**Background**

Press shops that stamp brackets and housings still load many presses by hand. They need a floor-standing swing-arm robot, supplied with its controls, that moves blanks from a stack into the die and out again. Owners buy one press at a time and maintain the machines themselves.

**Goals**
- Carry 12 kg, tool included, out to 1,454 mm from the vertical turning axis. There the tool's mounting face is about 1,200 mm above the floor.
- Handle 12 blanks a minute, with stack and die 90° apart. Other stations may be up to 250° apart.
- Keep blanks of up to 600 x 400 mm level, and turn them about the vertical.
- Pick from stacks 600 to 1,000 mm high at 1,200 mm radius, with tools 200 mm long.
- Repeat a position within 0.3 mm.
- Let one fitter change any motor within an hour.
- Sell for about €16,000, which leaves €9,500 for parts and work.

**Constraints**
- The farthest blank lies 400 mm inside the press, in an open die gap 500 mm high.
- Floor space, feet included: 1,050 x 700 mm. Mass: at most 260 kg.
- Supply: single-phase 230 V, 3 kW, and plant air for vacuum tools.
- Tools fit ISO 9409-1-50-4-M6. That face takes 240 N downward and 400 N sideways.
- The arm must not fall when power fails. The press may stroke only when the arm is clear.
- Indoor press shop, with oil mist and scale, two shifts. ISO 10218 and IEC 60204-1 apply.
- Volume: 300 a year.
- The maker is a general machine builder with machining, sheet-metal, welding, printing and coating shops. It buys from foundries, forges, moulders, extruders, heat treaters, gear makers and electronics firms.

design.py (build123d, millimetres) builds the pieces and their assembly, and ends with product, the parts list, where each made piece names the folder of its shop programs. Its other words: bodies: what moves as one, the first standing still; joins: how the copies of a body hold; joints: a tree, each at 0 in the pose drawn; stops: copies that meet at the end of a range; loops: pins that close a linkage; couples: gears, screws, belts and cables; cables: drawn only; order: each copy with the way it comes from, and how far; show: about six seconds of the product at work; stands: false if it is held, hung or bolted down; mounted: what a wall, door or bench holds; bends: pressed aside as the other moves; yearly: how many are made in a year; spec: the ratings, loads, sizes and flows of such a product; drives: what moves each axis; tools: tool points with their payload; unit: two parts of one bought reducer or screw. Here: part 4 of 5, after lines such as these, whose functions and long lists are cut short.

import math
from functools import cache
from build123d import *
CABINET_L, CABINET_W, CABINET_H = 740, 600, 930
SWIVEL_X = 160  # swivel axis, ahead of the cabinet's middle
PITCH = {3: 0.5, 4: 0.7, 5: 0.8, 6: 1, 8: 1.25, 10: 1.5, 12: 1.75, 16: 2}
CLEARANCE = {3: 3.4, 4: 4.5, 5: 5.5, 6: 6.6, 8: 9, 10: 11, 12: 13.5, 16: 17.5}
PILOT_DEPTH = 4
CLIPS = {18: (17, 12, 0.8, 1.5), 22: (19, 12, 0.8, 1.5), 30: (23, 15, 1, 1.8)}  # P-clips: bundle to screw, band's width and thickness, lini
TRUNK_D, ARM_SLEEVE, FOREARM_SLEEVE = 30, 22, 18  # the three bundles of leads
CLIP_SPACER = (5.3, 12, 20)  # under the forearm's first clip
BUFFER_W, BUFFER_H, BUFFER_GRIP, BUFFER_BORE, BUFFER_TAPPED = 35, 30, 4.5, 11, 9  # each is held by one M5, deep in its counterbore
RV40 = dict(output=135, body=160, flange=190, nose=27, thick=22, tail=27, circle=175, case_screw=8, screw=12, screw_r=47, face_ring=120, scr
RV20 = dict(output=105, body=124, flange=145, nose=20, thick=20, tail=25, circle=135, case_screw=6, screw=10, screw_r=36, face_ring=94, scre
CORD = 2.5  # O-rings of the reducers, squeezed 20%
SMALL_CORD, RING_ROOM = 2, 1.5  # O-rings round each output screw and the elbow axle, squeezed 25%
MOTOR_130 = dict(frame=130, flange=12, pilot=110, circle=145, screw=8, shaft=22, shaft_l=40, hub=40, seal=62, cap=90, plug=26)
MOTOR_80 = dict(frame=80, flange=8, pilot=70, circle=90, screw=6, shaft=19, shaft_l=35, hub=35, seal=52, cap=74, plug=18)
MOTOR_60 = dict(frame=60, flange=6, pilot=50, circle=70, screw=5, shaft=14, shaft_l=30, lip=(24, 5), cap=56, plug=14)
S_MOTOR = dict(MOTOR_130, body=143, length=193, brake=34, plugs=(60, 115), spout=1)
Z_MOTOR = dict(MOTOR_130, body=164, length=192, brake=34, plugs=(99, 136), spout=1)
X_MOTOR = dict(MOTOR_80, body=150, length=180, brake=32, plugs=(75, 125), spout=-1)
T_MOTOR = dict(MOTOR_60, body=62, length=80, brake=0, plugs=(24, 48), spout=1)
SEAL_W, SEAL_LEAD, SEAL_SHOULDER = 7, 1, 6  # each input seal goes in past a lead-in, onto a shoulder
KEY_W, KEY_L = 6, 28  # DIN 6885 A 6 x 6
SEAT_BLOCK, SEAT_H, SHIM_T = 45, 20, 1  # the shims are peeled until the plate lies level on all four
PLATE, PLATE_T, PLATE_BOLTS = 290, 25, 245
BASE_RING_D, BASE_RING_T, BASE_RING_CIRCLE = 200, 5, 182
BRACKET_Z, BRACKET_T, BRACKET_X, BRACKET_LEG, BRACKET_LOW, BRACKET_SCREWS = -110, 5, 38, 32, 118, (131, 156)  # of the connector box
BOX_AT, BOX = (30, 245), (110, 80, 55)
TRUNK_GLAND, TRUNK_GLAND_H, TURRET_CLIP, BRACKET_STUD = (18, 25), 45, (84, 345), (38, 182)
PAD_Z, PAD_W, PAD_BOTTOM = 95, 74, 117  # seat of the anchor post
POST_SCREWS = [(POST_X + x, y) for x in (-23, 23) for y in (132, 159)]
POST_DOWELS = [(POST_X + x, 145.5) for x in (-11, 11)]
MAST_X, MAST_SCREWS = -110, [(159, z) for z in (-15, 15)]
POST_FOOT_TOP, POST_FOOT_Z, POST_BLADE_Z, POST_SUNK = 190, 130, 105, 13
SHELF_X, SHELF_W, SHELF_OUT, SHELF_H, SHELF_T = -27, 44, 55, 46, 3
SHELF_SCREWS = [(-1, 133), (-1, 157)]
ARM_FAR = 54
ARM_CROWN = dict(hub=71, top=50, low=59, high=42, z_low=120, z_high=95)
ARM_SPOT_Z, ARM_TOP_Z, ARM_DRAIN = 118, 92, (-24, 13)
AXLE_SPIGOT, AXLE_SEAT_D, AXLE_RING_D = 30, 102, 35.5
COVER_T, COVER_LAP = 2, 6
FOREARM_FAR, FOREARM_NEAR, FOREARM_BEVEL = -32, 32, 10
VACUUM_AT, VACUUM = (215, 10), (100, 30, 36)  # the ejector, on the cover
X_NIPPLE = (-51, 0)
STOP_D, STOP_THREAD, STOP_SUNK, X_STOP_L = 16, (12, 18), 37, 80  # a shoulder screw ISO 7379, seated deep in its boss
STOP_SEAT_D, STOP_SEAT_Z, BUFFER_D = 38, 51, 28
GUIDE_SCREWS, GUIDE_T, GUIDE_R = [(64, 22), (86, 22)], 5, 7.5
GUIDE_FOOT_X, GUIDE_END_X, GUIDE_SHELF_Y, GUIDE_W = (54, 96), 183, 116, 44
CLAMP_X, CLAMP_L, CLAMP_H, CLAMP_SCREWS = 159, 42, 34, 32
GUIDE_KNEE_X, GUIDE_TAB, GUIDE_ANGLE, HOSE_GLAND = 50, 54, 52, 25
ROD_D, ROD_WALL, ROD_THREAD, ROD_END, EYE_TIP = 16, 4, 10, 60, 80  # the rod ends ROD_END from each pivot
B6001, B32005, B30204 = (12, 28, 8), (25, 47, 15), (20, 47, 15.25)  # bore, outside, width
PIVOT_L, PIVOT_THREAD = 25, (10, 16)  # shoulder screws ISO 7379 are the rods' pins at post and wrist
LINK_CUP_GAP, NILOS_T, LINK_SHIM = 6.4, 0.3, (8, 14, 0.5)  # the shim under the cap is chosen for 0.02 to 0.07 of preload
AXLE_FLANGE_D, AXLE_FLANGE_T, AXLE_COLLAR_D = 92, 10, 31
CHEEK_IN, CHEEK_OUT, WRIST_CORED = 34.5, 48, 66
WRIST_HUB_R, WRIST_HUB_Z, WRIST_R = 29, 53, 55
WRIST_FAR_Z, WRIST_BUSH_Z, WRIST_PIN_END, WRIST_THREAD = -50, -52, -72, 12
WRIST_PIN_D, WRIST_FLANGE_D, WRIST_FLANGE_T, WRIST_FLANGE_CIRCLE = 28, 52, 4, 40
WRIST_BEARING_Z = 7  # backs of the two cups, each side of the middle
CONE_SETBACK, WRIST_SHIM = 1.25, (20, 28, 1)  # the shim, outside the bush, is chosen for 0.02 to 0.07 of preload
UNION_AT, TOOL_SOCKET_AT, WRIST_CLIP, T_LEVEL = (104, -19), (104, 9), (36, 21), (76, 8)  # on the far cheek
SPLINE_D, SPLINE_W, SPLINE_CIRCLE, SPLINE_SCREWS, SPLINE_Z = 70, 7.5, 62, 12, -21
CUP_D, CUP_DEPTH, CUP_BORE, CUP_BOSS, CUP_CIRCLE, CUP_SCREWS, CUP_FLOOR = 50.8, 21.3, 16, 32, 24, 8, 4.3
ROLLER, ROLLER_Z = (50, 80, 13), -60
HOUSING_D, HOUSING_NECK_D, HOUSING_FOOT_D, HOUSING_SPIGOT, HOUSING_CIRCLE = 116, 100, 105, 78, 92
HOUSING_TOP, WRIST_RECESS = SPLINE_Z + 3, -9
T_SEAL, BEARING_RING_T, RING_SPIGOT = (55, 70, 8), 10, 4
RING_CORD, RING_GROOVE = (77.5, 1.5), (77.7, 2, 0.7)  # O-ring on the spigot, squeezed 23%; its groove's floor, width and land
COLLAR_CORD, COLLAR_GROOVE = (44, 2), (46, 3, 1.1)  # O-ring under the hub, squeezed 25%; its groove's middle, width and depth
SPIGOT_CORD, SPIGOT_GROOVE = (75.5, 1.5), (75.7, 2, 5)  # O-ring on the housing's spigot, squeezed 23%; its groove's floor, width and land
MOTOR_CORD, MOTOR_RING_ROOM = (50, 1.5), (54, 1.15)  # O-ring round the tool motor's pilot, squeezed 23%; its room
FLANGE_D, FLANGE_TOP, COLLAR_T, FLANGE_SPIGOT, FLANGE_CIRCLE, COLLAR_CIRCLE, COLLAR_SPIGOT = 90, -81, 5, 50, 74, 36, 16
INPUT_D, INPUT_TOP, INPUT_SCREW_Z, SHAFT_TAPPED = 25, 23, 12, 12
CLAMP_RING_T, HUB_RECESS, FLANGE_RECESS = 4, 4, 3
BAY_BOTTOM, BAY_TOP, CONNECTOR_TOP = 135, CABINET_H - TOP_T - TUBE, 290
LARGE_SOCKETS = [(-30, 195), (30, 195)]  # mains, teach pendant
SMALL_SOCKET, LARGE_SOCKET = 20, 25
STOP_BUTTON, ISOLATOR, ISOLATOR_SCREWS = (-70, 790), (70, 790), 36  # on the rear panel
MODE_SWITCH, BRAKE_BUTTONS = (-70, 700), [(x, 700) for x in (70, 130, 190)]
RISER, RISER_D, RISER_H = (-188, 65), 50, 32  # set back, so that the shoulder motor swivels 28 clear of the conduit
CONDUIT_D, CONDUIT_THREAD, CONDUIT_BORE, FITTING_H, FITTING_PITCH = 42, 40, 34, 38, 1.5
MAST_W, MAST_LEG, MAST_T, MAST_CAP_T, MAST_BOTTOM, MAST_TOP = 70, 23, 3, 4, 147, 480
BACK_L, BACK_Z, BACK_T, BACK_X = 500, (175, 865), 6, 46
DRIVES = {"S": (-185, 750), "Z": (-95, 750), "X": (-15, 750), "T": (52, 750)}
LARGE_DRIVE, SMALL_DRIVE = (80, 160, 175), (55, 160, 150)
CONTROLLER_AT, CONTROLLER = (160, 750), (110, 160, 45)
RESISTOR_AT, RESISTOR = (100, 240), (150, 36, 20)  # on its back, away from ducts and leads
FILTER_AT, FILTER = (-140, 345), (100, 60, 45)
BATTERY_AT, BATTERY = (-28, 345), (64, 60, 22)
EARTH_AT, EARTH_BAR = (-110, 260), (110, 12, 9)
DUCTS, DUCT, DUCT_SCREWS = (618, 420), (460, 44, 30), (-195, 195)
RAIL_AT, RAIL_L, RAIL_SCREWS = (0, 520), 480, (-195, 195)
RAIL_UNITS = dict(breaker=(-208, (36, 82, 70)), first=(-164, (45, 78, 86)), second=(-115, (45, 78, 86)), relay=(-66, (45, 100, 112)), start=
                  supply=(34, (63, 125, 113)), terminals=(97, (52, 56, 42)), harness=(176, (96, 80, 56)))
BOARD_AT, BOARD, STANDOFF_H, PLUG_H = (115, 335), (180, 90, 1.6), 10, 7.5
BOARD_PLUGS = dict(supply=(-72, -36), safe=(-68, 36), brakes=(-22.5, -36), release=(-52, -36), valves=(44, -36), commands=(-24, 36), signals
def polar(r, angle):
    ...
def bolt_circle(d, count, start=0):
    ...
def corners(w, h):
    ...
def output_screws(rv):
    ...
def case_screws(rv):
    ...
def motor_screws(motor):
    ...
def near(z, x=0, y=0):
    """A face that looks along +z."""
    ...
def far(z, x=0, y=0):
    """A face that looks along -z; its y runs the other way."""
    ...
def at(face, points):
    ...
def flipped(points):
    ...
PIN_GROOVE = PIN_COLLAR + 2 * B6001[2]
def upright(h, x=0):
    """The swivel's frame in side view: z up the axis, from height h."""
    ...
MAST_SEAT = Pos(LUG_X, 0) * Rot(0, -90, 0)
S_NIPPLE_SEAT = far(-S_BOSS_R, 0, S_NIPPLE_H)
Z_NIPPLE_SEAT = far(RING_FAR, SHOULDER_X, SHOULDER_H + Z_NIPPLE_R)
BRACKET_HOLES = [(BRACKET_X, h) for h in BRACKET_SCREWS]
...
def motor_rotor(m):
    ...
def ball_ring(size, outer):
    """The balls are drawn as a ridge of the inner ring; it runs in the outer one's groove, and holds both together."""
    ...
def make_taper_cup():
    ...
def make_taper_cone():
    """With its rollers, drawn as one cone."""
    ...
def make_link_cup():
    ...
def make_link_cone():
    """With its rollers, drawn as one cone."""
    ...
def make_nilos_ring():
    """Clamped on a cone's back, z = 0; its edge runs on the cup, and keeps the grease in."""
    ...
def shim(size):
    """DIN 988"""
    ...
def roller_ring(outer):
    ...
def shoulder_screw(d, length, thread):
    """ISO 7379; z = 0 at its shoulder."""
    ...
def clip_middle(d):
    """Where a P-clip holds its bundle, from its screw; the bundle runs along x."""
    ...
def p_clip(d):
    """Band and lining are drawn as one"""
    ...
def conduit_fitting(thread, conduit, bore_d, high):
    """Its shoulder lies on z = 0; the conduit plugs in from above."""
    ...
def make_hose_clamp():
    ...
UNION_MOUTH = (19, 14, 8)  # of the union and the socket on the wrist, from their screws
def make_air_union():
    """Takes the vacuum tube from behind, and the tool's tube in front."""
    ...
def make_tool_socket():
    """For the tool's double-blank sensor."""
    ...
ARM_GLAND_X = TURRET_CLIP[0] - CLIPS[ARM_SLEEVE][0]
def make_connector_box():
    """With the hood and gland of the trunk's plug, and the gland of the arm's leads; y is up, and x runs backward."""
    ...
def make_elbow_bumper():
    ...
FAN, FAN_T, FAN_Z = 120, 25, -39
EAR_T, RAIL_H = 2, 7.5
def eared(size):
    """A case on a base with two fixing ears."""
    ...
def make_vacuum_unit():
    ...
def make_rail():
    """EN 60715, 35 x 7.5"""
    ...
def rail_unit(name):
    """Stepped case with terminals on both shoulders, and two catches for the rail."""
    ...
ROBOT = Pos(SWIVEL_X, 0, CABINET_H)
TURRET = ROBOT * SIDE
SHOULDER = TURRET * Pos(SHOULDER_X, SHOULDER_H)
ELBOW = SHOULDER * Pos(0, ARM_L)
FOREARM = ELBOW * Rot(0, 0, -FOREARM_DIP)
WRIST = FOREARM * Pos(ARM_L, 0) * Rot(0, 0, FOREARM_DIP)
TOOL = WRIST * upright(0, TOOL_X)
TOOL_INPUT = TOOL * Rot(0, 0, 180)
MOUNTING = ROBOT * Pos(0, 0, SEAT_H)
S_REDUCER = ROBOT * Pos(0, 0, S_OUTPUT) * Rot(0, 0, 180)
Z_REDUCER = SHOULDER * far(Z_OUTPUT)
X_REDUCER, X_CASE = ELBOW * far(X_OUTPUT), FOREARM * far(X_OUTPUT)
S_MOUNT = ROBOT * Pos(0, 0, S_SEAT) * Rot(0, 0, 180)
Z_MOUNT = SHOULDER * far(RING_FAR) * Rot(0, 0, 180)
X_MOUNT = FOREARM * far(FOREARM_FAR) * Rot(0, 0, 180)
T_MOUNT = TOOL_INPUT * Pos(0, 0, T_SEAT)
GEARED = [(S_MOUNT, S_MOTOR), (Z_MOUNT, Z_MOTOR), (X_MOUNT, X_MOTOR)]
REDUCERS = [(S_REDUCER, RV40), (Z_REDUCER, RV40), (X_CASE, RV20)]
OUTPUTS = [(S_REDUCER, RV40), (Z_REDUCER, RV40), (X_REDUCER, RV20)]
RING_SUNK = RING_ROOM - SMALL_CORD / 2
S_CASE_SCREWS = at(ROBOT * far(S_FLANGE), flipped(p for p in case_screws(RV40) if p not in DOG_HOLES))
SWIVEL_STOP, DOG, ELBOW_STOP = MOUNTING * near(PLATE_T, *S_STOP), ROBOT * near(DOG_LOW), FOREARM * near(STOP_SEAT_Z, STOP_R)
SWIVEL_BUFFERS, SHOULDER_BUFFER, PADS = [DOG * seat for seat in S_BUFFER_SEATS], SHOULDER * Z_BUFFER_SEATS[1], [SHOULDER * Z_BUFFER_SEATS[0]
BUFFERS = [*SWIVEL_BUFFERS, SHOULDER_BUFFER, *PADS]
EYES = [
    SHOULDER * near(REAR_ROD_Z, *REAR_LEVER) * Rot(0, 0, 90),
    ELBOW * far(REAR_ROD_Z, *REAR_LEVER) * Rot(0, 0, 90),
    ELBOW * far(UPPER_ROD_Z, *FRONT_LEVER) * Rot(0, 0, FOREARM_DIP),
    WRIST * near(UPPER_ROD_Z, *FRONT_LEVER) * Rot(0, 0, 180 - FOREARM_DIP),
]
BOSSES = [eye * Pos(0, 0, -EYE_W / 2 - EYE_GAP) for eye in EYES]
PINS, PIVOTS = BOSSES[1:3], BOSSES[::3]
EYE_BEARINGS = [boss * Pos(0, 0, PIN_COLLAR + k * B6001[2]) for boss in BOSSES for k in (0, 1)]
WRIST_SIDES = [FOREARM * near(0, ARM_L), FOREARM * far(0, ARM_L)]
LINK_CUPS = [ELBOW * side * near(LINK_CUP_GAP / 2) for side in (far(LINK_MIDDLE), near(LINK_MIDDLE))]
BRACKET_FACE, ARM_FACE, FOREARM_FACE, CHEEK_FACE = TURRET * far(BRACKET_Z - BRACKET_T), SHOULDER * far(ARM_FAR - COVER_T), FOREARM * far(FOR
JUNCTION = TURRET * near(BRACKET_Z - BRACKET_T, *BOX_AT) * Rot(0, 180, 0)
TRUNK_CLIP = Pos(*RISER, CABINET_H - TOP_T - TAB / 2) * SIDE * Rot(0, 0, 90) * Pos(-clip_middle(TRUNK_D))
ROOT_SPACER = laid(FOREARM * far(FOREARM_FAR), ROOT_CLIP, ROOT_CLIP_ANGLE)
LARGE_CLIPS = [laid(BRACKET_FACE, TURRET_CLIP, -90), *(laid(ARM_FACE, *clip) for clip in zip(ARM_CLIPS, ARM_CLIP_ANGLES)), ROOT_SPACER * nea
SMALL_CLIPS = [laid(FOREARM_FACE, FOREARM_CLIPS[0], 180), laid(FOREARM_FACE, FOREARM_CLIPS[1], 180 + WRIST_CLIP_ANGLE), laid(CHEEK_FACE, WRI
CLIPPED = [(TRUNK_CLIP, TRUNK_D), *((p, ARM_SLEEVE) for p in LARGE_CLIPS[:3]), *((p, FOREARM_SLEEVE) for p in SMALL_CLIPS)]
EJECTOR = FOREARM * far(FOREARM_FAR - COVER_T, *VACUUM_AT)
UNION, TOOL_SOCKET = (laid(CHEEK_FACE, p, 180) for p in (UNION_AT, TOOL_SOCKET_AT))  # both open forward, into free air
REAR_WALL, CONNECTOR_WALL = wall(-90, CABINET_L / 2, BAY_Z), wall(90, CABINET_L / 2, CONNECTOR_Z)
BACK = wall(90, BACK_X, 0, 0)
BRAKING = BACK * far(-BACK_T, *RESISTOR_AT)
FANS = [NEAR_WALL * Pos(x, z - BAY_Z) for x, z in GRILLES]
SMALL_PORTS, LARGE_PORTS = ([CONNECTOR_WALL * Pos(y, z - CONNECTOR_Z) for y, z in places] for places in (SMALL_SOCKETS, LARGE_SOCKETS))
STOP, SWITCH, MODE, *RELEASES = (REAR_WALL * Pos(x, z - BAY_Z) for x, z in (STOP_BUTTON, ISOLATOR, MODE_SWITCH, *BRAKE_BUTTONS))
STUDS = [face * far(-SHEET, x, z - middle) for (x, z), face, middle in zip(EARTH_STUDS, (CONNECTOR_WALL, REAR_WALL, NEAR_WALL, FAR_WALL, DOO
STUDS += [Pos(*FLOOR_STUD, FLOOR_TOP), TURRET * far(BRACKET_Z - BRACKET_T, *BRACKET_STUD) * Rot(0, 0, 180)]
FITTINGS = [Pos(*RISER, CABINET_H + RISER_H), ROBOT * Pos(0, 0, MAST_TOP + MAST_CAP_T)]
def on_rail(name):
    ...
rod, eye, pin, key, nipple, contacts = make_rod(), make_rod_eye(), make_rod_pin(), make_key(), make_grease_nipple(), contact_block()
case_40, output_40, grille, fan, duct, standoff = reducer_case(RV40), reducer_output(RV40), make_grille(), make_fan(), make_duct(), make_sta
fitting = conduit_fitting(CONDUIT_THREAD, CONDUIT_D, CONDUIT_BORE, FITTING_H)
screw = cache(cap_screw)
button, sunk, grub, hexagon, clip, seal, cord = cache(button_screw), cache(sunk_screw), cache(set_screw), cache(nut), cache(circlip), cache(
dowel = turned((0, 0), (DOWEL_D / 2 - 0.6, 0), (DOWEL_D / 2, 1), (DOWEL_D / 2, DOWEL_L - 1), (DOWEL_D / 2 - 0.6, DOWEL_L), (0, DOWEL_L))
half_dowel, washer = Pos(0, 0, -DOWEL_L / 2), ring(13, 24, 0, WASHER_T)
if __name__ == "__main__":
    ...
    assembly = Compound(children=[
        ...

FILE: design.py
        BACK * Pos(*FILTER_AT) * eared(FILTER),  # Mains filter-1
        BACK * Pos(*BATTERY_AT) * eared(BATTERY),  # Encoder battery-1
        BACK * Pos(*EARTH_AT) * eared(EARTH_BAR),  # Earth bar-1
        BACK * Pos(*RAIL_AT) * make_rail(),  # Mounting rail-1
        *[BACK * Pos(0, y) * duct for y in DUCTS],  # Wiring duct
        *[p * screw(4, 8) for p in at(BACK * near(EAR_T), UNIT_SCREWS) + at(BACK * near(1), RAIL_HOLES) + at(BACK * near(1.5), DUCT_HOLES)],  # Unit screw
        *[p * screw(4, 8) for p in at(BRAKING * near(EAR_T), ears((0, 0), RESISTOR))],  # Resistor screw
        on_rail("breaker") * rail_unit("breaker"),  # Circuit breaker-1
        *[on_rail(name) * rail_unit(name) for name in ("first", "second")],  # Contactor
        on_rail("relay") * rail_unit("relay"),  # Safety relay-1
        *[on_rail(name) * rail_unit(name) for name in ("start", "clear")],  # Press relay
        on_rail("supply") * rail_unit("supply"),  # Power supply-1
        on_rail("terminals") * rail_unit("terminals"),  # Terminal blocks-1
        on_rail("harness") * rail_unit("harness"),  # Harness terminals-1
        *[p * standoff for p in at(BACK, STANDOFFS)],  # Standoff
        BACK * near(STANDOFF_H, *BOARD_AT) * make_interface_board(),  # Interface board-1
        *[p * screw(3, 6) for p in at(BACK * near(STANDOFF_H + BOARD[2]), STANDOFFS)],  # Board screw
        # base
        *[p * holed_square(SEAT_BLOCK, SHIM_T, CLEARANCE[12]) for p in at(MOUNTING * near(-SHIM_T), corners(PLATE_BOLTS, PLATE_BOLTS))],  # Seat shim
        MOUNTING * make_mounting_plate(),  # Mounting plate-1
        *[p * screw(12, 40) for p in at(MOUNTING * near(PLATE_T), corners(PLATE_BOLTS, PLATE_BOLTS))],  # Plate bolt
        SWIVEL_STOP * make_stop_pin(),  # Stop pin-1
        DOG * make_swivel_dog(),  # Swivel dog-1
        *[p * screw(8, 45) for p in at(ROBOT * far(S_FLANGE - DOG_GRIP), flipped(DOG_HOLES))],  # Dog screw
        *[p * make_swivel_buffer() for p in SWIVEL_BUFFERS],  # Swivel buffer
        *[p * near(BUFFER_GRIP) * button(5, 12) for p in BUFFERS],  # Buffer screw
        MOUNTING * near(PLATE_T) * make_base_ring(),  # Base ring-1
        *[p * sunk(5, 16) for p in at(MOUNTING * near(PLATE_T + BASE_RING_T), BASE_RING_SCREWS)],  # Ring screw
        MOUNTING * DRAIN_SEAT * grub(12, 12),  # Swivel drain screw-1
        *[p * screw(12, 40) for p in at(MOUNTING * far(0), output_screws(RV40))],  # Swivel bolt
        # reducers
        *[p * case_40 for p in (S_REDUCER, Z_REDUCER)],  # Large reducer case
        *[p * output_40 for p in (S_REDUCER, Z_REDUCER)],  # Large reducer output
        X_CASE * reducer_case(RV20),  # Elbow reducer case-1
        X_REDUCER * reducer_output(RV20),  # Elbow reducer output-1
        S_MOUNT * input_gear(RV40, MOTOR_130, S_GAP),  # Swivel input gear-1
        Z_MOUNT * input_gear(RV40, MOTOR_130, Z_GAP),  # Shoulder input gear-1
        X_MOUNT * input_gear(RV20, MOTOR_80, X_GAP),  # Elbow input gear-1
        *[p * Pos(m["shaft"] / 2 - 3.5, 0, 3 + KEY_L / 2 - m["shaft_l"]) * key for p, m in GEARED],  # Key
        *[p * far(-m["shaft_l"] - GEAR_GRIP) * screw(6, 40) for p, m in GEARED],  # Gear screw
        *[p * far(-PILOT_DEPTH - SEAL_LEAD) * seal(m["hub"], m["seal"], SEAL_W) for p, m in GEARED[:2]],  # Large input seal
        X_MOUNT * far(-PILOT_DEPTH - SEAL_LEAD) * seal(MOTOR_80["hub"], MOTOR_80["seal"], SEAL_W),  # Elbow input seal-1
        *[p * near(rv["nose"] + rv["thick"] + 5.7) * cord(rv["body"] - 4) for p, rv in REDUCERS[:2]],  # Large case O-ring
        X_CASE * near(RV20["nose"] + RV20["thick"] + 5.7) * cord(RV20["body"] - 4),  # Elbow case O-ring-1
        *[p * near(2 - CORD / 2) * cord(rv["face_ring"]) for p, rv in REDUCERS[:2]],  # Large face O-ring
        X_REDUCER * near(2 - CORD / 2) * cord(RV20["face_ring"]),  # Elbow face O-ring-1
        *[q * cord(rv["screw_ring"], SMALL_CORD) for p, rv in OUTPUTS[:2] for q in at(p * near(-RING_SUNK), output_screws(rv))],  # Large screw O-ring
        *[q * cord(RV20["screw_ring"], SMALL_CORD) for q in at(X_REDUCER * near(-RING_SUNK), output_screws(RV20))],  # Elbow screw O-ring
        *[p * screw(8, 35) for p in S_CASE_SCREWS + at(Z_REDUCER * far(RV40["nose"]), case_screws(RV40))],  # Large case screw
        *[q * screw(6, 35) for q in at(X_CASE * far(RV20["nose"]), case_screws(RV20))],  # Elbow case screw
        *[p * Pos(0, -rv["screw_r"]) * make_diamond_pin() for p, rv in OUTPUTS],  # Diamond pin
        *[p * nipple for p in (TURRET * S_NIPPLE_SEAT, TURRET * Z_NIPPLE_SEAT, FOREARM * far(FOREARM_FAR, *X_NIPPLE), WRIST * T_NIPPLE_SEAT)],  # Grease nipple
        # motors
        S_MOUNT * motor_case(S_MOTOR),  # Swivel motor-1
        S_MOUNT * motor_stator(S_MOTOR),  # Swivel stator-1
        S_MOUNT * motor_rotor(S_MOTOR),  # Swivel rotor-1
        S_MOUNT * motor_brake(S_MOTOR),  # Swivel brake-1
        S_MOUNT * motor_encoder(S_MOTOR),  # Swivel encoder-1
        Z_MOUNT * motor_case(Z_MOTOR),  # Shoulder motor-1
        Z_MOUNT * motor_stator(Z_MOTOR),  # Shoulder stator-1
        Z_MOUNT * motor_rotor(Z_MOTOR),  # Shoulder rotor-1
        Z_MOUNT * motor_brake(Z_MOTOR),  # Shoulder brake-1
        Z_MOUNT * motor_encoder(Z_MOTOR),  # Shoulder encoder-1
        X_MOUNT * motor_case(X_MOTOR),  # Elbow motor-1
        X_MOUNT * motor_stator(X_MOTOR),  # Elbow stator-1
        X_MOUNT * motor_rotor(X_MOTOR),  # Elbow rotor-1
        X_MOUNT * motor_brake(X_MOTOR),  # Elbow brake-1
        X_MOUNT * motor_encoder(X_MOTOR),  # Elbow encoder-1
        T_MOUNT * motor_case(T_MOTOR),  # Tool motor-1
        T_MOUNT * motor_stator(T_MOTOR),  # Tool stator-1
        T_MOUNT * motor_rotor(T_MOTOR),  # Tool rotor-1
        T_MOUNT * motor_encoder(T_MOTOR),  # Tool encoder-1
        T_MOUNT * far(1 - PILOT_DEPTH + MOTOR_60["lip"][1]) * seal(MOTOR_60["shaft"], *MOTOR_60["lip"]),  # Tool motor seal-1
        T_MOUNT * near(-MOTOR_RING_ROOM[1] / 2) * cord(*MOTOR_CORD),  # Motor O-ring-1
        *[q * screw(8, 25) for q in at(S_MOUNT * near(MOTOR_130["flange"]), motor_screws(MOTOR_130))],  # Swivel motor screw
        *[q * screw(8, 20) for q in at(Z_MOUNT * near(MOTOR_130["flange"]), motor_screws(MOTOR_130))],  # Shoulder motor screw
        *[q * screw(6, 20) for q in at(X_MOUNT * near(MOTOR_80["flange"]), motor_screws(MOTOR_80))],  # Elbow motor screw
        *[q * screw(5, 16) for q in at(T_MOUNT * near(MOTOR_60["flange"]), motor_screws(MOTOR_60))],  # Tool motor screw
        # turret
        TURRET * make_turret(),  # Turret-1
        TURRET * make_anchor_post(),  # Anchor post-1
        *[p * screw(8, 35) for p in at(TURRET * near(POST_FOOT_Z - POST_SUNK), POST_SCREWS)],  # Post screw
        *[p * half_dowel * dowel for p in at(TURRET * near(PAD_Z), POST_DOWELS) + at(ROBOT * near(S_FLANGE), DOG_DOWELS)],  # Dowel
        TURRET * make_hose_shelf(),  # Hose shelf-1
        *[p * button(5, 10) for p in at(TURRET * near(POST_FOOT_Z + SHELF_T), SHELF_SCREWS)],  # Shelf screw
        ROBOT * make_mast(),  # Mast-1
        TURRET * MAST_SEAT * make_mast_foot(),  # Mast foot-1
        ROBOT * near(MAST_TOP) * make_mast_cap(),  # Mast cap-1
        *[ROBOT * Pos(MAST_X - MAST_T, side, h) * Rot(0, -90, 0) * button(8, 25) for h, side in MAST_SCREWS],  # Mast screw
        TURRET * near(BRACKET_Z - BRACKET_T) * make_box_bracket(),  # Box bracket-1
        *[p * screw(8, 20) for p in at(BRACKET_FACE, flipped(BRACKET_HOLES))],  # Bracket screw
        JUNCTION * make_connector_box(),  # Connector box-1
        *[p * screw(4, 8) for p in at(JUNCTION * near(EAR_T), ears((0, 0), BOX))],  # Box screw
        *[p * fitting for p in FITTINGS],  # Conduit fitting
        FITTINGS[1] * far(-MAST_CAP_T) * hexagon(CONDUIT_THREAD, 50, 7),  # Lock nut M40-1
        # lower arm
        SHOULDER * make_lower_arm(),  # Lower arm-1
        *[p * washer for p in at(SHOULDER * near(ARM_SPOT_Z), output_screws(RV40))],  # Shoulder washer
        *[p * screw(12, 70) for p in at(SHOULDER * near(ARM_SPOT_Z + WASHER_T), output_screws(RV40))],  # Shoulder bolt
        SHOULDER * near(ARM_CROWN["z_low"], *ARM_DRAIN) * grub(8, 10),  # Shoulder drain screw-1
        SHOULDER * near(ARM_FAR - COVER_T) * make_arm_cover(),  # Arm cover-1
        *[p * button(4, 10) for p in at(ARM_FACE, flipped(ARM_COVER_SCREWS))],  # Cover screw
        SHOULDER_BUFFER * make_shoulder_buffer(),  # Shoulder buffer-1
        *[p * make_buffer_pad() for p in PADS],  # Buffer pad
        *[SHOULDER * seat * make_elbow_bumper() for seat in BUMPER_SEATS],  # Elbow bumper
        ELBOW * near(ARM_TOP_Z - RING_SUNK) * cord(AXLE_SPIGOT, SMALL_CORD),  # Axle O-ring-1
        ELBOW * make_elbow_axle(),  # Elbow axle-1
        *[p * screw(10, 55) for p in at(ELBOW * near(ARM_TOP_Z + AXLE_FLANGE_T), output_screws(RV20))],  # Elbow bolt
        ELBOW * near(AXLE_END) * shim(LINK_SHIM),  # Link shim-1
        ELBOW * near(CAP_Z) * make_axle_cap(),  # Axle cap-1
        ELBOW * near(CAP_Z + AXLE_CAP_T) * sunk(8, 20),  # Cap screw-1
        # levelling linkage
        ELBOW * make_elbow_link(),  # Elbow link-1
        *[p * make_link_cup() for p in LINK_CUPS],  # Link bearing outer
        *[p * make_link_cone() for p in LINK_CUPS],  # Link bearing inner
        *[p * near(B32005[2]) * make_nilos_ring() for p in LINK_CUPS],  # Nilos ring
        *[p * far(0) * clip(42, 49.5, 1.75) for p in LINK_CUPS],  # Circlip 47
        *[p * eye for p in EYES[::2]],  # Rod eye
        *[p * make_fine_rod_eye() for p in EYES[1::2]],  # Fine rod eye
        *[p * Pos(ROD_END, 0, 0) * Rot(0, 90, 0) * rod for p in EYES[::2]],  # Rod
        *[p * Pos(ROD_END, 0, 0) * Rot(0, -90, 0) * hexagon(ROD_THREAD, 16, 8.4) for p in EYES[::2]],  # Jam nut
        *[p * Pos(ROD_END, 0, 0) * Rot(0, -90, 0) * hexagon(ROD_THREAD, 16, 8.4) for p in EYES[1::2]],  # Fine jam nut
        *[p * pin for p in PINS],  # Rod pin
        *[p * near(PIN_GROOVE - PIVOT_L) * shoulder_screw(B6001[0], PIVOT_L, PIVOT_THREAD) for p in PIVOTS],  # Pivot screw
        *[p * ball_ring(B6001, True) for p in EYE_BEARINGS],  # Eye bearing outer
        *[p * ball_ring(B6001, False) for p in EYE_BEARINGS],  # Eye bearing inner
        *[p * near(PIN_GROOVE) * clip(24.5, 29.4, 1.2) for p in BOSSES],  # Circlip 28
        *[p * near(PIN_GROOVE) * clip(11.5, 15.5, 1) for p in PINS],  # Circlip 12
        # forearm
        FOREARM * make_forearm(),  # Forearm-1
        FOREARM * near(FOREARM_FAR - COVER_T) * make_forearm_cover(),  # Forearm cover-1
        *[p * button(4, 10) for p in at(FOREARM_FACE, flipped(FOREARM_COVER_SCREWS))],  # Cover screw
        EJECTOR * make_vacuum_unit(),  # Vacuum unit-1
        *[p * screw(4, 10) for p in at(EJECTOR * near(EAR_T), ears((0, 0), VACUUM))],  # Ejector screw
        *[p * hexagon(4, 7, 3.2) for p in at(EJECTOR * far(-COVER_T), ears((0, 0), VACUUM))],  # Ejector nut
        ELBOW_STOP * near(-STOP_SUNK) * shoulder_screw(STOP_D, X_STOP_L, STOP_THREAD),  # Stop screw-1
        ELBOW_STOP * ring(STOP_D, BUFFER_D, 0, X_STOP_L - STOP_SUNK),  # Stop buffer-1
        FOREARM * make_guide_foot(),  # Guide foot-1
        *[p * button(5, 16) for p in at(FOREARM * far(GUIDE_Z), flipped(GUIDE_SCREWS))],  # Guide screw
        FOREARM * upright(GUIDE_SHELF_Y, CLAMP_X) * Pos(0, -GUIDE_HOLES[0][1]) * make_hose_clamp(),  # Hose clamp-1
        FOREARM * make_guide_arm(),  # Guide arm-1
        *[p * screw(5, 50) for p in at(FOREARM * upright(GUIDE_ARM_Y + GUIDE_T), flipped(GUIDE_HOLES))],  # Clamp screw
        *[p * far(-GUIDE_T) * hexagon(5, 8, 4.7) for p in at(FOREARM * upright(GUIDE_SHELF_Y), flipped(GUIDE_HOLES))],  # Clamp nut
        FOREARM * GUIDE_GLAND * conduit_fitting(HOSE_GLAND, 28, 20, 30),  # Hose fitting-1
        FOREARM * GUIDE_GLAND * far(-GUIDE_T) * hexagon(HOSE_GLAND, 30, 3.5),  # Lock nut M25-3
        *[p * far(WRIST_BEARING_Z) * clip(42, 49.5, 1.75) for p in WRIST_SIDES],  # Circlip 47
        *[p * near(WRIST_BEARING_Z) * make_taper_cup() for p in WRIST_SIDES],  # Wrist bearing cup
        *[p * near(WRIST_BEARING_Z) * make_taper_cone() for p in WRIST_SIDES],  # Wrist bearing cone
        *[p * far(FOREARM_NEAR - 1) * seal(WRIST_PIN_D, B30204[1], SEAL_W) for p in WRIST_SIDES],  # Wrist seal
        # wrist
        WRIST * make_wrist_body(),  # Wrist body-1
        WRIST * make_wrist_pin(),  # Wrist pin-1
        *[p * button(5, 12) for p in at(WRIST * near(WRIST_HUB_Z + WRIST_FLANGE_T), bolt_circle(WRIST_FLANGE_CIRCLE, 4, 45))],  # Pin screw
        WRIST * make_wrist_bush(),  # Wrist bush-1
        WRIST * far(WRIST_BUSH_Z) * shim(WRIST_SHIM),  # Wrist shim-1
        WRIST * far(WRIST_STEP) * washer,  # Wrist washer-1
        WRIST * far(WRIST_STEP - WASHER_T) * hexagon(WRIST_THREAD, 18, 10.8, 3.6),  # Wrist nut-1
        UNION * make_air_union(),  # Air union-1
        TOOL_SOCKET * make_tool_socket(),  # Tool socket-1
        *[p * near(4) * button(4, 12) for p in (UNION, TOOL_SOCKET)],  # Union screw
        TOOL * make_tool_housing(),  # Tool housing-1
        TOOL * near(HOUSING_TOP - SPIGOT_GROOVE[2] - SPIGOT_GROOVE[1] / 2) * cord(*SPIGOT_CORD),  # Spigot O-ring-1
        TOOL * T_DRAIN_SEAT * near(-0.5) * grub(6, 6),  # Tool drain screw-1
        WRIST * far(-CHEEK_OUT, *T_LEVEL) * grub(6, 6),  # Level screw-1
        WRIST * T_DUCT_SEAT * grub(6, 5),  # Duct screw-1
        TOOL * near(ROLLER_Z) * make_bearing_ring(),  # Bearing ring-1
        TOOL * near(ROLLER_Z - RING_GROOVE[2] - RING_GROOVE[1] / 2) * cord(*RING_CORD),  # Housing O-ring-1
        *[p * screw(5, 55) for p in at(TOOL * far(ROLLER_Z - BEARING_RING_T), bolt_circle(HOUSING_CIRCLE, 6))],  # Housing screw
        TOOL * near(ROLLER_Z - BEARING_RING_T) * seal(*T_SEAL),  # Output seal-1
        TOOL * near(ROLLER_Z) * roller_ring(True),  # Crossed roller outer-1
        TOOL * near(ROLLER_Z) * roller_ring(False),  # Crossed roller inner-1
        TOOL * near(SPLINE_Z) * make_circular_spline(),  # Circular spline-1
        *[p * screw(3, 16) for p in at(TOOL * near(SPLINE_Z + SPLINE_W), bolt_circle(SPLINE_CIRCLE, SPLINE_SCREWS))],  # Spline screw
        TOOL * near(SPLINE_Z) * make_flexspline(),  # Flexspline-1
        TOOL * near(CUP_Z + CUP_FLOOR) * make_clamp_ring(),  # Clamp ring-1
        *[p * screw(5, 16) for p in at(TOOL * near(CUP_Z + CUP_FLOOR + CLAMP_RING_T), CUP_HOLES)],  # Flexspline screw
        TOOL * make_output_hub(),  # Output hub-1
        TOOL * make_output_collar(),  # Output collar-1
        TOOL * near((HUB_LOW + ROLLER_Z - COLLAR_GROOVE[2]) / 2) * cord(*COLLAR_CORD),  # Collar O-ring-1
        *[p * screw(5, 20) for p in at(TOOL * far(COLLAR_SEAT), bolt_circle(COLLAR_CIRCLE, 6))],  # Collar screw
        TOOL * make_tool_flange(),  # Tool flange-1
        *[p * screw(5, 12) for p in at(TOOL * far(FLANGE_SEAT), bolt_circle(FLANGE_CIRCLE, 6, 30))],  # Flange screw
        TOOL_INPUT * make_input_shaft(),  # Input shaft-1
        *[TOOL_INPUT * p * Pos(0, 0, -0.5) * grub(4, 6) for p in INPUT_SCREWS],  # Input set screw
        TOOL_INPUT * near(SPLINE_Z) * make_wave_generator(),  # Wave generator-1
        *[TOOL_INPUT * near(SPLINE_Z) * p * Pos(0, 0, -0.96) * grub(3, 5) for p in WAVE_SCREWS],  # Wave set screw

        TOOL_INPUT * far(SPLINE_Z) * ring(4.3, 12, 0, 1),  # Wave washer-1
        TOOL_INPUT * far(SPLINE_Z - 1) * screw(4, 30),  # Wave screw-1
        # harness
        TRUNK_CLIP * p_clip(TRUNK_D),  # Trunk clip-1
        *[p * p_clip(ARM_SLEEVE) for p in LARGE_CLIPS],  # Large clip
        *[p * p_clip(FOREARM_SLEEVE) for p in SMALL_CLIPS],  # Small clip
        *[p * near(2 * CLIPS[d][2]) * button(5, 12) for p, d in CLIPPED],  # Clip screw
        ROOT_SPACER * ring(*CLIP_SPACER[:2], 0, CLIP_SPACER[2]),  # Clip spacer-1
        LARGE_CLIPS[3] * near(2 * CLIPS[ARM_SLEEVE][2]) * button(5, 30),  # Spacer screw-1
    ])


# ================================================================ cables
def point(frame, p=(0, 0, 0)):
    return [round(v, 3) for v in (frame * Pos(*p)).position]


def heading(frame, way=(0, 0, 1)):
    return [round(v, 4) for v in ((frame * Pos(*way)).position - frame.position).normalized()]


def via(body, frame, p, way):
    return [[body, point(frame, p), heading(frame, way)]]


def run(body, frame, path, d):
    """Along straight stretches, with bends of three diameters' radius."""
    path = [Vector(*p) for p in path]
    path = [p for p, q in zip(path, [None] + path) if q is None or (p - q).length > 0.01]
    through = via(body, frame, path[0], path[1] - path[0])
    for a, b, c in zip(path, path[1:], path[2:]):
        back = min(3.3 * d * math.tan(math.radians((b - a).get_angle(c - b) / 2)), (b - a).length * 0.49, (c - b).length * 0.49)
        through += via(body, frame, b - (b - a).normalized() * back, b - a) + via(body, frame, b + (c - b).normalized() * back, c - b)
    return through + via(body, frame, path[-1], path[-1] - path[-2])


def cable(d, colour, *stretches):
    return {"d": d, "finish": colour + " rubber", "through": [p for stretch in stretches for p in stretch]}


def lay(d, angle, *bundles):
    """A lead's way along the inside of one bundle after another; each is (diameter, way)."""
    side, before, laid = Vector(1, 0, 0), Vector(0, 0, 1), []
    for across, through in bundles:
        a, b = polar((across - d) / 2 - 0.4, angle)
        for body, p, way in through:
            way = Vector(way)
            side, before = side - (before + way) * side.dot(way) / (1 + before.dot(way)), way
            laid += via(body, WORLD, Vector(p) + side * a + way.cross(side) * b, way)
    return laid


def clipped(body, place, d, way=1):
    return [v for x in (-6, 6) for v in via(body, place, clip_middle(d) + Vector(way * x, 0, 0), (way, 0, 0))]


def loop(body, frame, *points):
    return [v for p, way in points for v in via(body, frame, p, way)]


WORLD = Pos(0, 0, 0)
SPAN = Vector(SWIVEL_X - RISER[0], -RISER[1], 0)
ARCH = Pos(*RISER, CABINET_H) * Rot(0, 0, math.degrees(math.atan2(SPAN.Y, SPAN.X)))
ARCH_PATH = [(0, RISER_H + 14, 0), (0, 570, 0), (40, 727, 32), (160, 803, 90), (299, 712, 151)]  # along, height, degrees turned
CONDUIT = [*loop("frame", ARCH, *[((x, 0, h), (polar(1, turn)[1], 0, polar(1, turn)[0])) for x, h, turn in ARCH_PATH]),
           *loop("turret", ROBOT, *[((0, 0, MAST_TOP + MAST_CAP_T + h), (0, 0, -1)) for h in (FITTING_H + 25, 14)])]

# The trunk runs from its clip under the riser to the box; the sleeves run on from there, each loop long enough for its joint's whole range.
# Between their clips the shoulder's loop is 540 long, the elbow's 410 and the wrist's 305; they bend to no less than R72, R82 and R91, 7.5 diameters of the thickest lead in each
TRUNK = [*clipped("frame", TRUNK_CLIP, TRUNK_D), *CONDUIT, *loop("turret", ROBOT, ((0, 0, 470), (0, 0, -1)), ((6, 70, 400), (0.1, 1, 0))),
         *via("turret", JUNCTION, (TRUNK_GLAND[0], BOX[1] / 2 + TRUNK_GLAND_H, TRUNK_GLAND[1]), (0, -1, 0))]
UP_THE_ARM = [
    *via("turret", JUNCTION, (BOX_AT[0] - ARM_GLAND_X, BOX[1] / 2 + 12, clip_middle(ARM_SLEEVE).Z), (0, 1, 0)), *clipped("turret", LARGE_CLIPS[0], ARM_SLEEVE, -1),
    *loop("turret", TURRET, ((66, 419, -146), (-0.1, 0.95, -0.3)), ((55, 483, -143), (-0.2, 0.9, 0.4)), ((45, 523, -92), (-0.1, 0.2, 1))),
    *loop("lower arm", TURRET, ((72, 462, 12), (0.55, -0.7, 0.4)), ((126, 432, 32), (1, -0.1, 0.2)), ((187, 456, 39), (0.65, 0.75, 0))),
    *clipped("lower arm", LARGE_CLIPS[1], ARM_SLEEVE), *clipped("lower arm", LARGE_CLIPS[2], ARM_SLEEVE),
    *loop("lower arm", ELBOW, ((-48, -228, 34), (-0.7, 0.7, -0.15)), ((-93, -149, -3), (0, 0.85, -0.5))), *loop("forearm", ELBOW, ((-43, -81, -52), (0.85, 0.4, -0.3))),
    *clipped("forearm", LARGE_CLIPS[3], ARM_SLEEVE)]
PAST_THE_EJECTOR = [*via("forearm", FOREARM, (105, -34, -62), (1, 0.25, 0.15)), *clipped("forearm", SMALL_CLIPS[0], FOREARM_SLEEVE, -1)]
TO_THE_WRIST = [*clipped("forearm", SMALL_CLIPS[1], FOREARM_SLEEVE, -1), *via("forearm", WRIST, (-175, -29, -55), (1, 0, -0.25)), *via("wrist", WRIST, (-45, 10, -85), (1, 0.25, -0.1)),
                *clipped("wrist", SMALL_CLIPS[2], FOREARM_SLEEVE)]
ARM_BUNDLE, FOREARM_BUNDLE, WRIST_BUNDLE = (ARM_SLEEVE, UP_THE_ARM), (FOREARM_SLEEVE, PAST_THE_EJECTOR), (FOREARM_SLEEVE, TO_THE_WRIST)
LEAD = "light grey"


def trunk(d, colour, angle, *start):
    """From the backplate's front, round its far edge, up through the riser and over the arch."""
    through = lay(d, angle, (TRUNK_D, TRUNK))
    x, y, h = through[0][1]
    path = [point(BACK, p) for p in start]
    return cable(d, colour, run("frame", WORLD, [*path, (x, *path[-1][1:]), (x, y, path[-1][2]), (x, y, h - 20)], d), through)


def into_plug(body, mount, motor, k):
    return via(body, mount, plug_mouth(motor, k)[0], (-motor["spout"], 0, 0))


def at_ejector(end, y, z):
    return via("forearm", EJECTOR, (end * VACUUM[0] / 2, y, z), (1, 0, 0))


def arm_leads():
    def from_ejector(d, angle):
        return lay(d, angle, ARM_BUNDLE, FOREARM_BUNDLE, WRIST_BUNDLE)[-len(TO_THE_WRIST):]

    side, floor = BOX[0] / 2, -BOX[1] / 2
    return [
        cable(ARM_SLEEVE, LEAD, UP_THE_ARM), cable(FOREARM_SLEEVE, LEAD, PAST_THE_EJECTOR, TO_THE_WRIST),
        cable(11.5, LEAD, loop("turret", JUNCTION, ((side, -13, 47), (1, 0, 0)), ((side + 38, -13, 11), (0, 0, -1))), into_plug("turret", S_MOUNT, S_MOTOR, 0)),
        cable(6, LEAD, loop("turret", JUNCTION, ((side, 30, 30), (1, 0, 0)), ((side + 30, 36, 0), (0, 0.2, -1))), into_plug("turret", S_MOUNT, S_MOTOR, 1)),
        cable(11.5, LEAD, loop("turret", JUNCTION, ((10, floor, 25), (0, -1, 0)), ((-27, floor - 37, 25), (-1, 0, 0))), into_plug("turret", Z_MOUNT, Z_MOTOR, 0)),
        cable(6, LEAD, loop("turret", JUNCTION, ((-30, floor, 47), (0, -1, 0)), ((-52, floor - 22, 47), (-1, 0, 0))), into_plug("turret", Z_MOUNT, Z_MOTOR, 1)),
        cable(9.5, LEAD, lay(9.5, 0, ARM_BUNDLE), loop("forearm", FOREARM, ((115, -43, -103), (0.1, -0.3, -1)), ((76, -62, -137), (-1, -0.1, 0.2))), into_plug("forearm", X_MOUNT, X_MOTOR, 0)),
        cable(6, LEAD, lay(6, 131, ARM_BUNDLE), via("forearm", FOREARM, (88, -29, -126), (-0.7, -0.3, -1)), into_plug("forearm", X_MOUNT, X_MOTOR, 1)),
        cable(7, LEAD, lay(7, 79, ARM_BUNDLE, FOREARM_BUNDLE, WRIST_BUNDLE), loop("wrist", WRIST, ((67, 30, -92), (0, 1, 0)), ((55, 56, -71), (-0.1, 0.1, 1))), into_plug("wrist", T_MOUNT, T_MOTOR, 0)),
        cable(6, LEAD, lay(6, 176, ARM_BUNDLE, FOREARM_BUNDLE, WRIST_BUNDLE), loop("wrist", WRIST, ((66, 22, -73), (0.2, 1, 0.3)), ((63, 64, -54), (0.2, 0.9, 0.9))), into_plug("wrist", T_MOUNT, T_MOTOR, 1)),
        cable(5.5, LEAD, lay(5.5, 233, ARM_BUNDLE), at_ejector(-1, -5, 26)),
        cable(6, "white", lay(6, 291, ARM_BUNDLE), at_ejector(-1, 7, 14)),
        cable(5.5, LEAD, at_ejector(1, -5, 26), from_ejector(5.5, 233), via("wrist", TOOL_SOCKET, UNION_MOUTH, (-1, 0, 0))),
        cable(8, "white", at_ejector(1, 7, 14), from_ejector(8, 330), via("wrist", UNION, UNION_MOUTH, (-1, 0, 0))),
        cable(4, "green", via("turret", STUDS[6], (22, 0, 3.6), (1, 0, 0)), via("turret", JUNCTION, (35, floor, 10), (0, 1, 0))),
    ]


def on_drive(axis, plug):
    x, y = dict(safe=(-15, 28), mains=(-15, 2), resistor=(-15, -20), motor=(-15, -60), encoder=(11, -60), battery=(11, -48), control=(11, -20), bus=(11, 20))[plug]
    return (DRIVES[axis][0] + x, DRIVES[axis][1] + y, (LARGE_DRIVE if axis in "SZ" else SMALL_DRIVE)[2] + 12)


def on_unit(name, top, x=0):
    middle, (_, high, deep) = RAIL_UNITS[name]
    return (middle + x, RAIL_AT[1] + (high / 2 - 8) * (1 if top else -1), deep - 14)


def on_case(place, size, x, y=0, rise=0):
    return (place[0] + x, place[1] + y, size[2] + rise)


def on_controller(y, right=False):
    return on_case(CONTROLLER_AT, CONTROLLER, 42 if right else -42, y, 10)


def on_board(plug):
    return (BOARD_AT[0] + BOARD_PLUGS[plug][0], BOARD_AT[1] + BOARD_PLUGS[plug][1], STANDOFF_H + BOARD[2] + PLUG_H)


def drop(end, duct, d, depth):
    """From a terminal out, over to a duct and down into it."""
    x, y, z = end
    out = max(z + 4 * d, DUCT[2] + 6 * d)
    return [end, (x, y, out), (x, duct, out), (x, duct, depth)]


def in_duct(duct, lane):
    return DUCTS[duct] + (lane % 6 - 2.5) * 6.5, 6 + lane // 6 * 6.5


def wire(d, colour, a, b, duct, lane=0):
    y, depth = in_duct(duct, lane)
    return cable(d, colour, run("frame", BACK, drop(a, y, d, depth) + drop(b, y, d, depth)[::-1], d))


def jumper(d, colour, a, b, out, frame=BACK):
    return cable(d, colour, run("frame", frame, [a, (a[0], a[1], out), (b[0], b[1], out), b], d))


def from_wall(d, colour, place, depth, b, inward=90, out=230):
    """From a fitting in a panel to a terminal on the backplate."""
    a, step = point(place, (0, 0, -depth)), point(place, (0, 0, -depth - inward))
    return cable(d, colour, run("frame", WORLD, [a, step, point(BACK, (b[0], b[1], out)), point(BACK, b)], d))


def from_behind(d, colour, place, depth, b, duct, lane, inward=60):
    """From a fitting behind the backplate, round its near edge and along a duct."""
    (y, deep), edge = in_duct(duct, lane), -BACK_L / 2 - 20
    a, step = (point(BACK.inverse() * place, (0, 0, -z)) for z in (depth, depth + inward))
    return cable(d, colour, run("frame", BACK, [a, step, (edge, y, step[2]), (edge, y, deep), *drop(b, y, d, deep)[::-1]], d))


def under_backplate(x, out):
    return [point(BACK, (x, (FLOOR_TOP + BACK_Z[0]) / 2, z)) for z in (out, -out)]


def earth_wire(stud, end, body="frame"):
    """From a stud's ring terminal to the earth bar; the door's hangs in a loop."""
    lug, bend, clear = (point(stud, p) for p in ((22, 0, 3.6), (50, 0, 3.6), (50, 0, 45)))
    last = [point(BACK, (*end[:2], 50)), point(BACK, end)]
    if body == "frame":
        return cable(4, "green", run(body, WORLD, [lug, bend, clear, *under_backplate(end[0], -50) * (clear[0] < BACK_X), *last], 4))
    return cable(4, "green", run(body, WORLD, [lug, bend, clear], 4), via("frame", WORLD, (260, 150, 200), (-1, -1, 0)), run("frame", WORLD, last, 4))


# Rails: 230 V 13 A from the mains inlet, by isolator, breaker (C16), filter and both contactors to the four drives.
#   24 V 10 A from the power supply, by the fused terminal blocks to controller, safety relay, board, drives' control and both fans (0.3 A).
#   3.6 V from the encoder battery to the drives' encoder plugs. The DC links of swivel, shoulder and elbow share the braking resistor.
# Motors: swivel (15 A peak) and shoulder (22 A peak) on the large drives by 4 x 1.5 mm2; elbow (12 A) and tool (5 A) on the small ones by 4 x 0.75 mm2.
#   They run from the harness terminals by the screened power trunk to the turret's box, and on by a lead each; encoders, valves and sensors likewise by the signal trunk.
# Brakes: swivel and shoulder (0.9 A each) and elbow (0.5 A) from K1 to K3 of the board, by a pair in each motor's lead; 33 V suppressors let them close at once.
#   The rear panel's key turns from "run" to "release": that stops the robot, and lets the three buttons beside it lift the brakes of a slung arm without drive power.
#   The brakes' and the buttons' plugs are of a larger series than the board's others, and no two plugs of a series have the same number of poles.
# Earth: from the inlet to the bar, and on to the drives, frame, panels, door and, by the power trunk, turret; forearm and wrist by the earth core of their motors' leads.
# Safety relay, two channels each: stop button, the pendant's stop and enabling switch, guard, the auto / teach key, the press's stop and its top dead centre.
#   It also reads the release key, the mirror contacts of contactors and press relays, and the resistor's thermal switch.
#   The only reset, and the auto / teach key, stand at the cell's gate, outside the fence, and come in by the guard socket (ISO 10218-2); nothing on the pedestal can re-arm the robot.
#   At "teach" the enabling switch stands for the guard, the controller keeps to 250 mm/s, and the press can't start.
#   A stop opens both press relays and the press's stop line, and has the controller brake all axes (0.2 s). After 0.5 s it sets the drives' safe torque off,
#   drops each contactor by an output of its own, and cuts the brakes' 24 V. Only the gate's reset closes them again.
# Press: the controller's "start" and "robot clear" each pass the safety relay to a force-guided press relay, and a stroke needs both.
# Ejector, on filtered plant air: K4 sucks and K5 blows off; its valve holds its state, so a stop keeps the blank. Vacuum switch and double-blank sensor: the board's optocouplers.
def harness():
    filter_in, filter_out = (on_case(FILTER_AT, FILTER, x) for x in (-38, 38))
    earth = [on_case(EARTH_AT, EARTH_BAR, x) for x in range(-48, 49, 8)]
    power, signal, edge = on_unit("harness", False, -30), on_unit("harness", False, 0), BACK_L / 2 + 14
    air = [point(BACK.inverse() * SMALL_PORTS[4], (0, 0, -z)) for z in (22, 80)]
    resistor = BRAKING * far(RESISTOR[2])
    return [
        cable(CONDUIT_D, "black", CONDUIT),
        trunk(16.5, LEAD, 0, power, (*power[:2], 150), (edge, power[1], 150)),
        trunk(12.5, LEAD, 180, signal, (*signal[:2], 100), (edge, signal[1] + 30, 100)),
        trunk(6, "white", 100, *air, (edge, air[0][1], 120)),
        *arm_leads(),
        *[jumper(9 if axis in "SZ" else 7.5, "orange", on_drive(axis, "motor"), on_unit("harness", True, 11 * k - 40), 275 - 14 * k) for k, axis in enumerate("SZXT")],
        *[jumper(6, "green", on_drive(axis, "encoder"), on_unit("harness", True, 8 * k + 8), 240 - 12 * k) for k, axis in enumerate("SZXT")],
        # mains
        cable(9, "black", run("frame", WORLD, [point(LARGE_PORTS[0], (0, 0, -22)), point(LARGE_PORTS[0], (0, 0, -90)), *under_backplate(LARGE_SOCKETS[0][0], 90),
                                               point(SWITCH, (0, BAY_BOTTOM + 20 - ISOLATOR[1], -170)), point(SWITCH, (0, -12, -170)), point(SWITCH, (0, -12, -32))], 9)),
        from_behind(8, "black", SWITCH * Pos(0, 12), 32, on_unit("breaker", True), 0, 23, 100),
        jumper(6, "black", on_unit("breaker", False, -8), filter_in, 100),
        jumper(6, "black", filter_out, on_unit("first", True, -10), 135),
        jumper(6, "black", on_unit("first", False, -10), on_unit("second", False, -10), 112),
        *[wire(5, "black", on_unit("second", True, 6 * k - 2), on_drive(axis, "mains"), 0, k + 2) for k, axis in enumerate("SZXT")],
        wire(4, "black", on_unit("breaker", False, 8), on_unit("supply", False), 1, 0),
        from_behind(5, "black", resistor * Pos(-60, 0), 0, on_drive("Z", "resistor"), 0, 11),
        *[jumper(5, "red", on_drive("Z", "resistor"), on_drive(axis, "resistor"), 215) for axis in "SX"],
        from_wall(4, "green", LARGE_PORTS[0] * Pos(6, 0), 22, earth[12], 60, 80),
        *[jumper(4, "green", earth[k + 1], on_drive(axis, "mains"), 205 + 6 * k) for k, axis in enumerate("SZXT")],
        *[earth_wire(STUDS[k], earth[way]) for k, way in ((0, 11), (1, 6), (2, 0), (3, 8), (5, 7))],
        earth_wire(STUDS[4], earth[10], "door"),
        jumper(4, "green", earth[9], on_unit("harness", False, -44), 125),
        # 24 V and signals
        wire(4, "blue", on_unit("supply", True), on_unit("terminals", True, -18), 0, 0),
        wire(3, "blue", on_unit("terminals", True, 0), on_controller(-66), 0, 1),
        wire(3, "blue", on_unit("terminals", True, 18), on_drive("T", "control"), 0, 7),
        *[jumper(3, "blue", on_drive(a, "control"), on_drive(b, "control"), 210) for a, b in ("TX", "XZ", "ZS")],
        jumper(4, "green", on_controller(20), on_drive("T", "bus"), 190),
        *[jumper(4, "green", on_drive(a, "bus"), on_drive(b, "bus"), 215) for a, b in ("TX", "XZ", "ZS")],
        jumper(3, "red", on_case(BATTERY_AT, BATTERY, 0), on_drive("T", "battery"), 195),
        *[jumper(3, "red", on_drive(a, "battery"), on_drive(b, "battery"), 205) for a, b in ("TX", "XZ", "ZS")],
        wire(4, "blue", on_unit("terminals", False, -20), on_board("supply"), 1, 1),
        jumper(5, "grey", on_controller(-66, True), on_board("commands"), 175),
        jumper(4, "grey", on_controller(-48, True), on_board("signals"), 185),
        wire(5, "blue", on_board("brakes"), on_unit("harness", False, 20), 1, 10),
        wire(5, "grey", on_board("valves"), on_unit("harness", False, 38), 1, 9),
        from_behind(3, "blue", FANS[0] * Pos(-50, 50), -FAN_Z, on_unit("terminals", False, 6), 1, 6, 40),
        from_behind(3, "blue", FANS[1] * Pos(50, -50), -FAN_Z, on_unit("terminals", False, 18), 1, 8, 14),
        *[from_wall(5, "grey", place, 22, on_controller(-10 + 30 * k, True), 45, 200 + 10 * k) for k, place in enumerate((*SMALL_PORTS[2:4], LARGE_PORTS[1]))],
        # safety circuit
        wire(3, "blue", on_unit("terminals", False, -8), on_unit("relay", False, 19), 1, 7),
        *[from_behind(5, "yellow", place, 47, on_unit("relay", True, 6 * k - 18), 0, 12 + k) for k, place in enumerate((STOP, MODE))],
        from_behind(3, "yellow", resistor * Pos(60, 0), 0, on_unit("relay", False, -19), 1, 12),
        *[from_wall(6, "yellow", place, 22, on_unit("relay", False, 7 * k - 2), 60, 150 + 10 * k) for k, place in enumerate((LARGE_PORTS[1], SMALL_PORTS[1], SMALL_PORTS[0]))],
        *[wire(4, "yellow", on_unit("relay", False, 5 * k - 14), on_unit(name, False, 10), 1, 4 + k) for k, name in enumerate(("first", "second"))],
        *[jumper(3, "yellow", on_unit("relay", True, 19 - 5 * k), on_unit(name, True), 125 + 5 * k) for k, name in enumerate(("start", "clear"))],
        jumper(3, "yellow", on_unit("start", False, 4), on_unit("clear", False, 4), 85),
        from_wall(5, "yellow", SMALL_PORTS[0] * Pos(5, 0), 22, on_unit("clear", False, -4), 45, 140),
        wire(5, "yellow", on_unit("relay", True, 8), on_controller(-48), 0, 8),
        jumper(4, "yellow", on_unit("relay", True, 2), on_drive("X", "safe"), 225),
        *[jumper(4, "yellow", on_drive(a, "safe"), on_drive(b, "safe"), 220) for a, b in ("TX", "XZ", "ZS")],
        jumper(4, "yellow", on_unit("relay", False, 16), on_board("safe"), 120),
        from_behind(5, "blue", RELEASES[1] * Pos(0, -12), 47, on_board("release"), 1, 13),
        *[jumper(3, "blue", (x, z - BAY_Z + 12, -47), (BRAKE_BUTTONS[1][0], BRAKE_BUTTONS[1][1] - BAY_Z + 12, -47), -65, REAR_WALL) for x, z in (MODE_SWITCH, *BRAKE_BUTTONS[::2])],
    ]


# ================================================================ the product
WHITE, DARK = "#dcdde8 paint", "#42453f paint"
S235, S355, DC01, C45, CRMO = "mild steel S235", "structural steel S355", "steel DC01", "steel C45", "alloy steel 42CrMo4"
AL, AL_SHEET, IRON, TPU = "aluminium 6061-T6", "aluminium 5052-H32", "ductile iron", "TPU"
A356 = "aluminium A356"  # ordered in temper T6: the castings go out to a heat treater between fettling and milling


def copies(name, last=1, first=1):
    return [f"{name}-{k}" for k in range(first, last + 1)]


def ones(*names):
    return [name + "-1" for name in names]


def made(name, material, finish, **more):
    return {name: {"folder": name.lower().replace(" ", "_"), "material": material, "finish": finish, **more}}


def bought(name, what, material, finish, grams, *threads, **more):
    return {name: {"bought": what, "material": material, "finish": finish, "grams": grams, **({"threads": list(threads)} if threads else {}), **more}}


def standard(what, *names, finish="zinc steel"):
    return {name: {"bought": what, "finish": finish} for name in names}


def thread(face, d, length, male=False, pitch=None):
    """Runs from a face into it."""
    return {"male": male, "d": d, "pitch": pitch or PITCH[d], "from": point(face), "to": point(face, (0, 0, -length))}


def motor_pieces(name, what, m, finish, grams):
    end = thread(far(-m["shaft_l"]), *((6, 14) if "hub" in m else (4, SHAFT_TAPPED)))
    return {**bought(name + " motor", what, "aluminium", finish, grams[0]), **bought(name + " stator", what, "electrical steel and copper", "copper", grams[1]),
            **bought(name + " rotor", what, "steel", "bright steel", grams[2], end), **bought(name + " encoder", what, "FR4", "green plastic", 30),
            **(bought(name + " brake", what, "steel", "blackened steel", grams[3]) if m["brake"] else {})}


def reducer_pieces(name, what, rv, grams):
    threads = [thread(p, rv["screw"], 22) for p in at(far(0), output_screws(rv))]
    return {**bought(name + " reducer case", what, "alloy steel", WHITE, grams[0]), **bought(name + " reducer output", what, "alloy steel", "ground steel", grams[1], *threads)}


def motor_parts(name, m):
    return ones(*(f"{name} {part}" for part in ("motor", "stator", "encoder", "brake")[:4 if m["brake"] else 3]))


LARGE_RV, SMALL_RV = "cycloidal reducer size 40E, 121 to 1, 412 N m, with input gear, output drilled 6 x M12", "cycloidal reducer size 20E, 121 to 1, 167 N m, with input gear, output drilled 6 x M10"
WAVE_SET, CROSSED, TAPERED = "strain wave reducer, cup set with Oldham hub and 8 x M5 boss, size 20, 50 to 1, 25 N m", "crossed roller bearing 50 x 80 x 13, split outer ring, 20.9 kN", "taper roller bearing 30204, 20 x 47 x 15.25"
LINK_TAPERED = "taper roller bearing 32005, 25 x 47 x 15"
TOOL_SERVO = "AC servo motor 60 frame, 230 V 200 W, 3000 rpm, 0.64 N m, 17-bit absolute encoder, with oil seal and plugs"
FILTER_FAN, DOOR_LOCK, HINGE = "filter fan 150 x 150, 24 V 4 W, snap-in", "cabinet handle lock 30 x 120 with cam", "cabinet butt hinge 56 x 52"
STOP_SET, MAIN_SWITCH = "latching mushroom emergency stop switch for a 22 mm hole, two NC contacts, 24 V 3 A", "rotary cam switch 20 A, 2 positions 0-1, 2-pole, plate 48 x 48"
PUSH_BUTTON, KEY_SWITCH = "industrial push button 22 mm, momentary, flush, 1 NO, 24 V 3 A", "panel key switch 22 mm, 2 positions, maintained, 1 NO + 1 NC, 24 V 3 A"
SOCKET_THREADS, BARREL_THREAD = {d: thread(near(0), d, 22, True, 1.5) for d in (SMALL_SOCKET, LARGE_SOCKET)}, thread(near(0), 22, 13, True, 1.5)

PIECES = {}
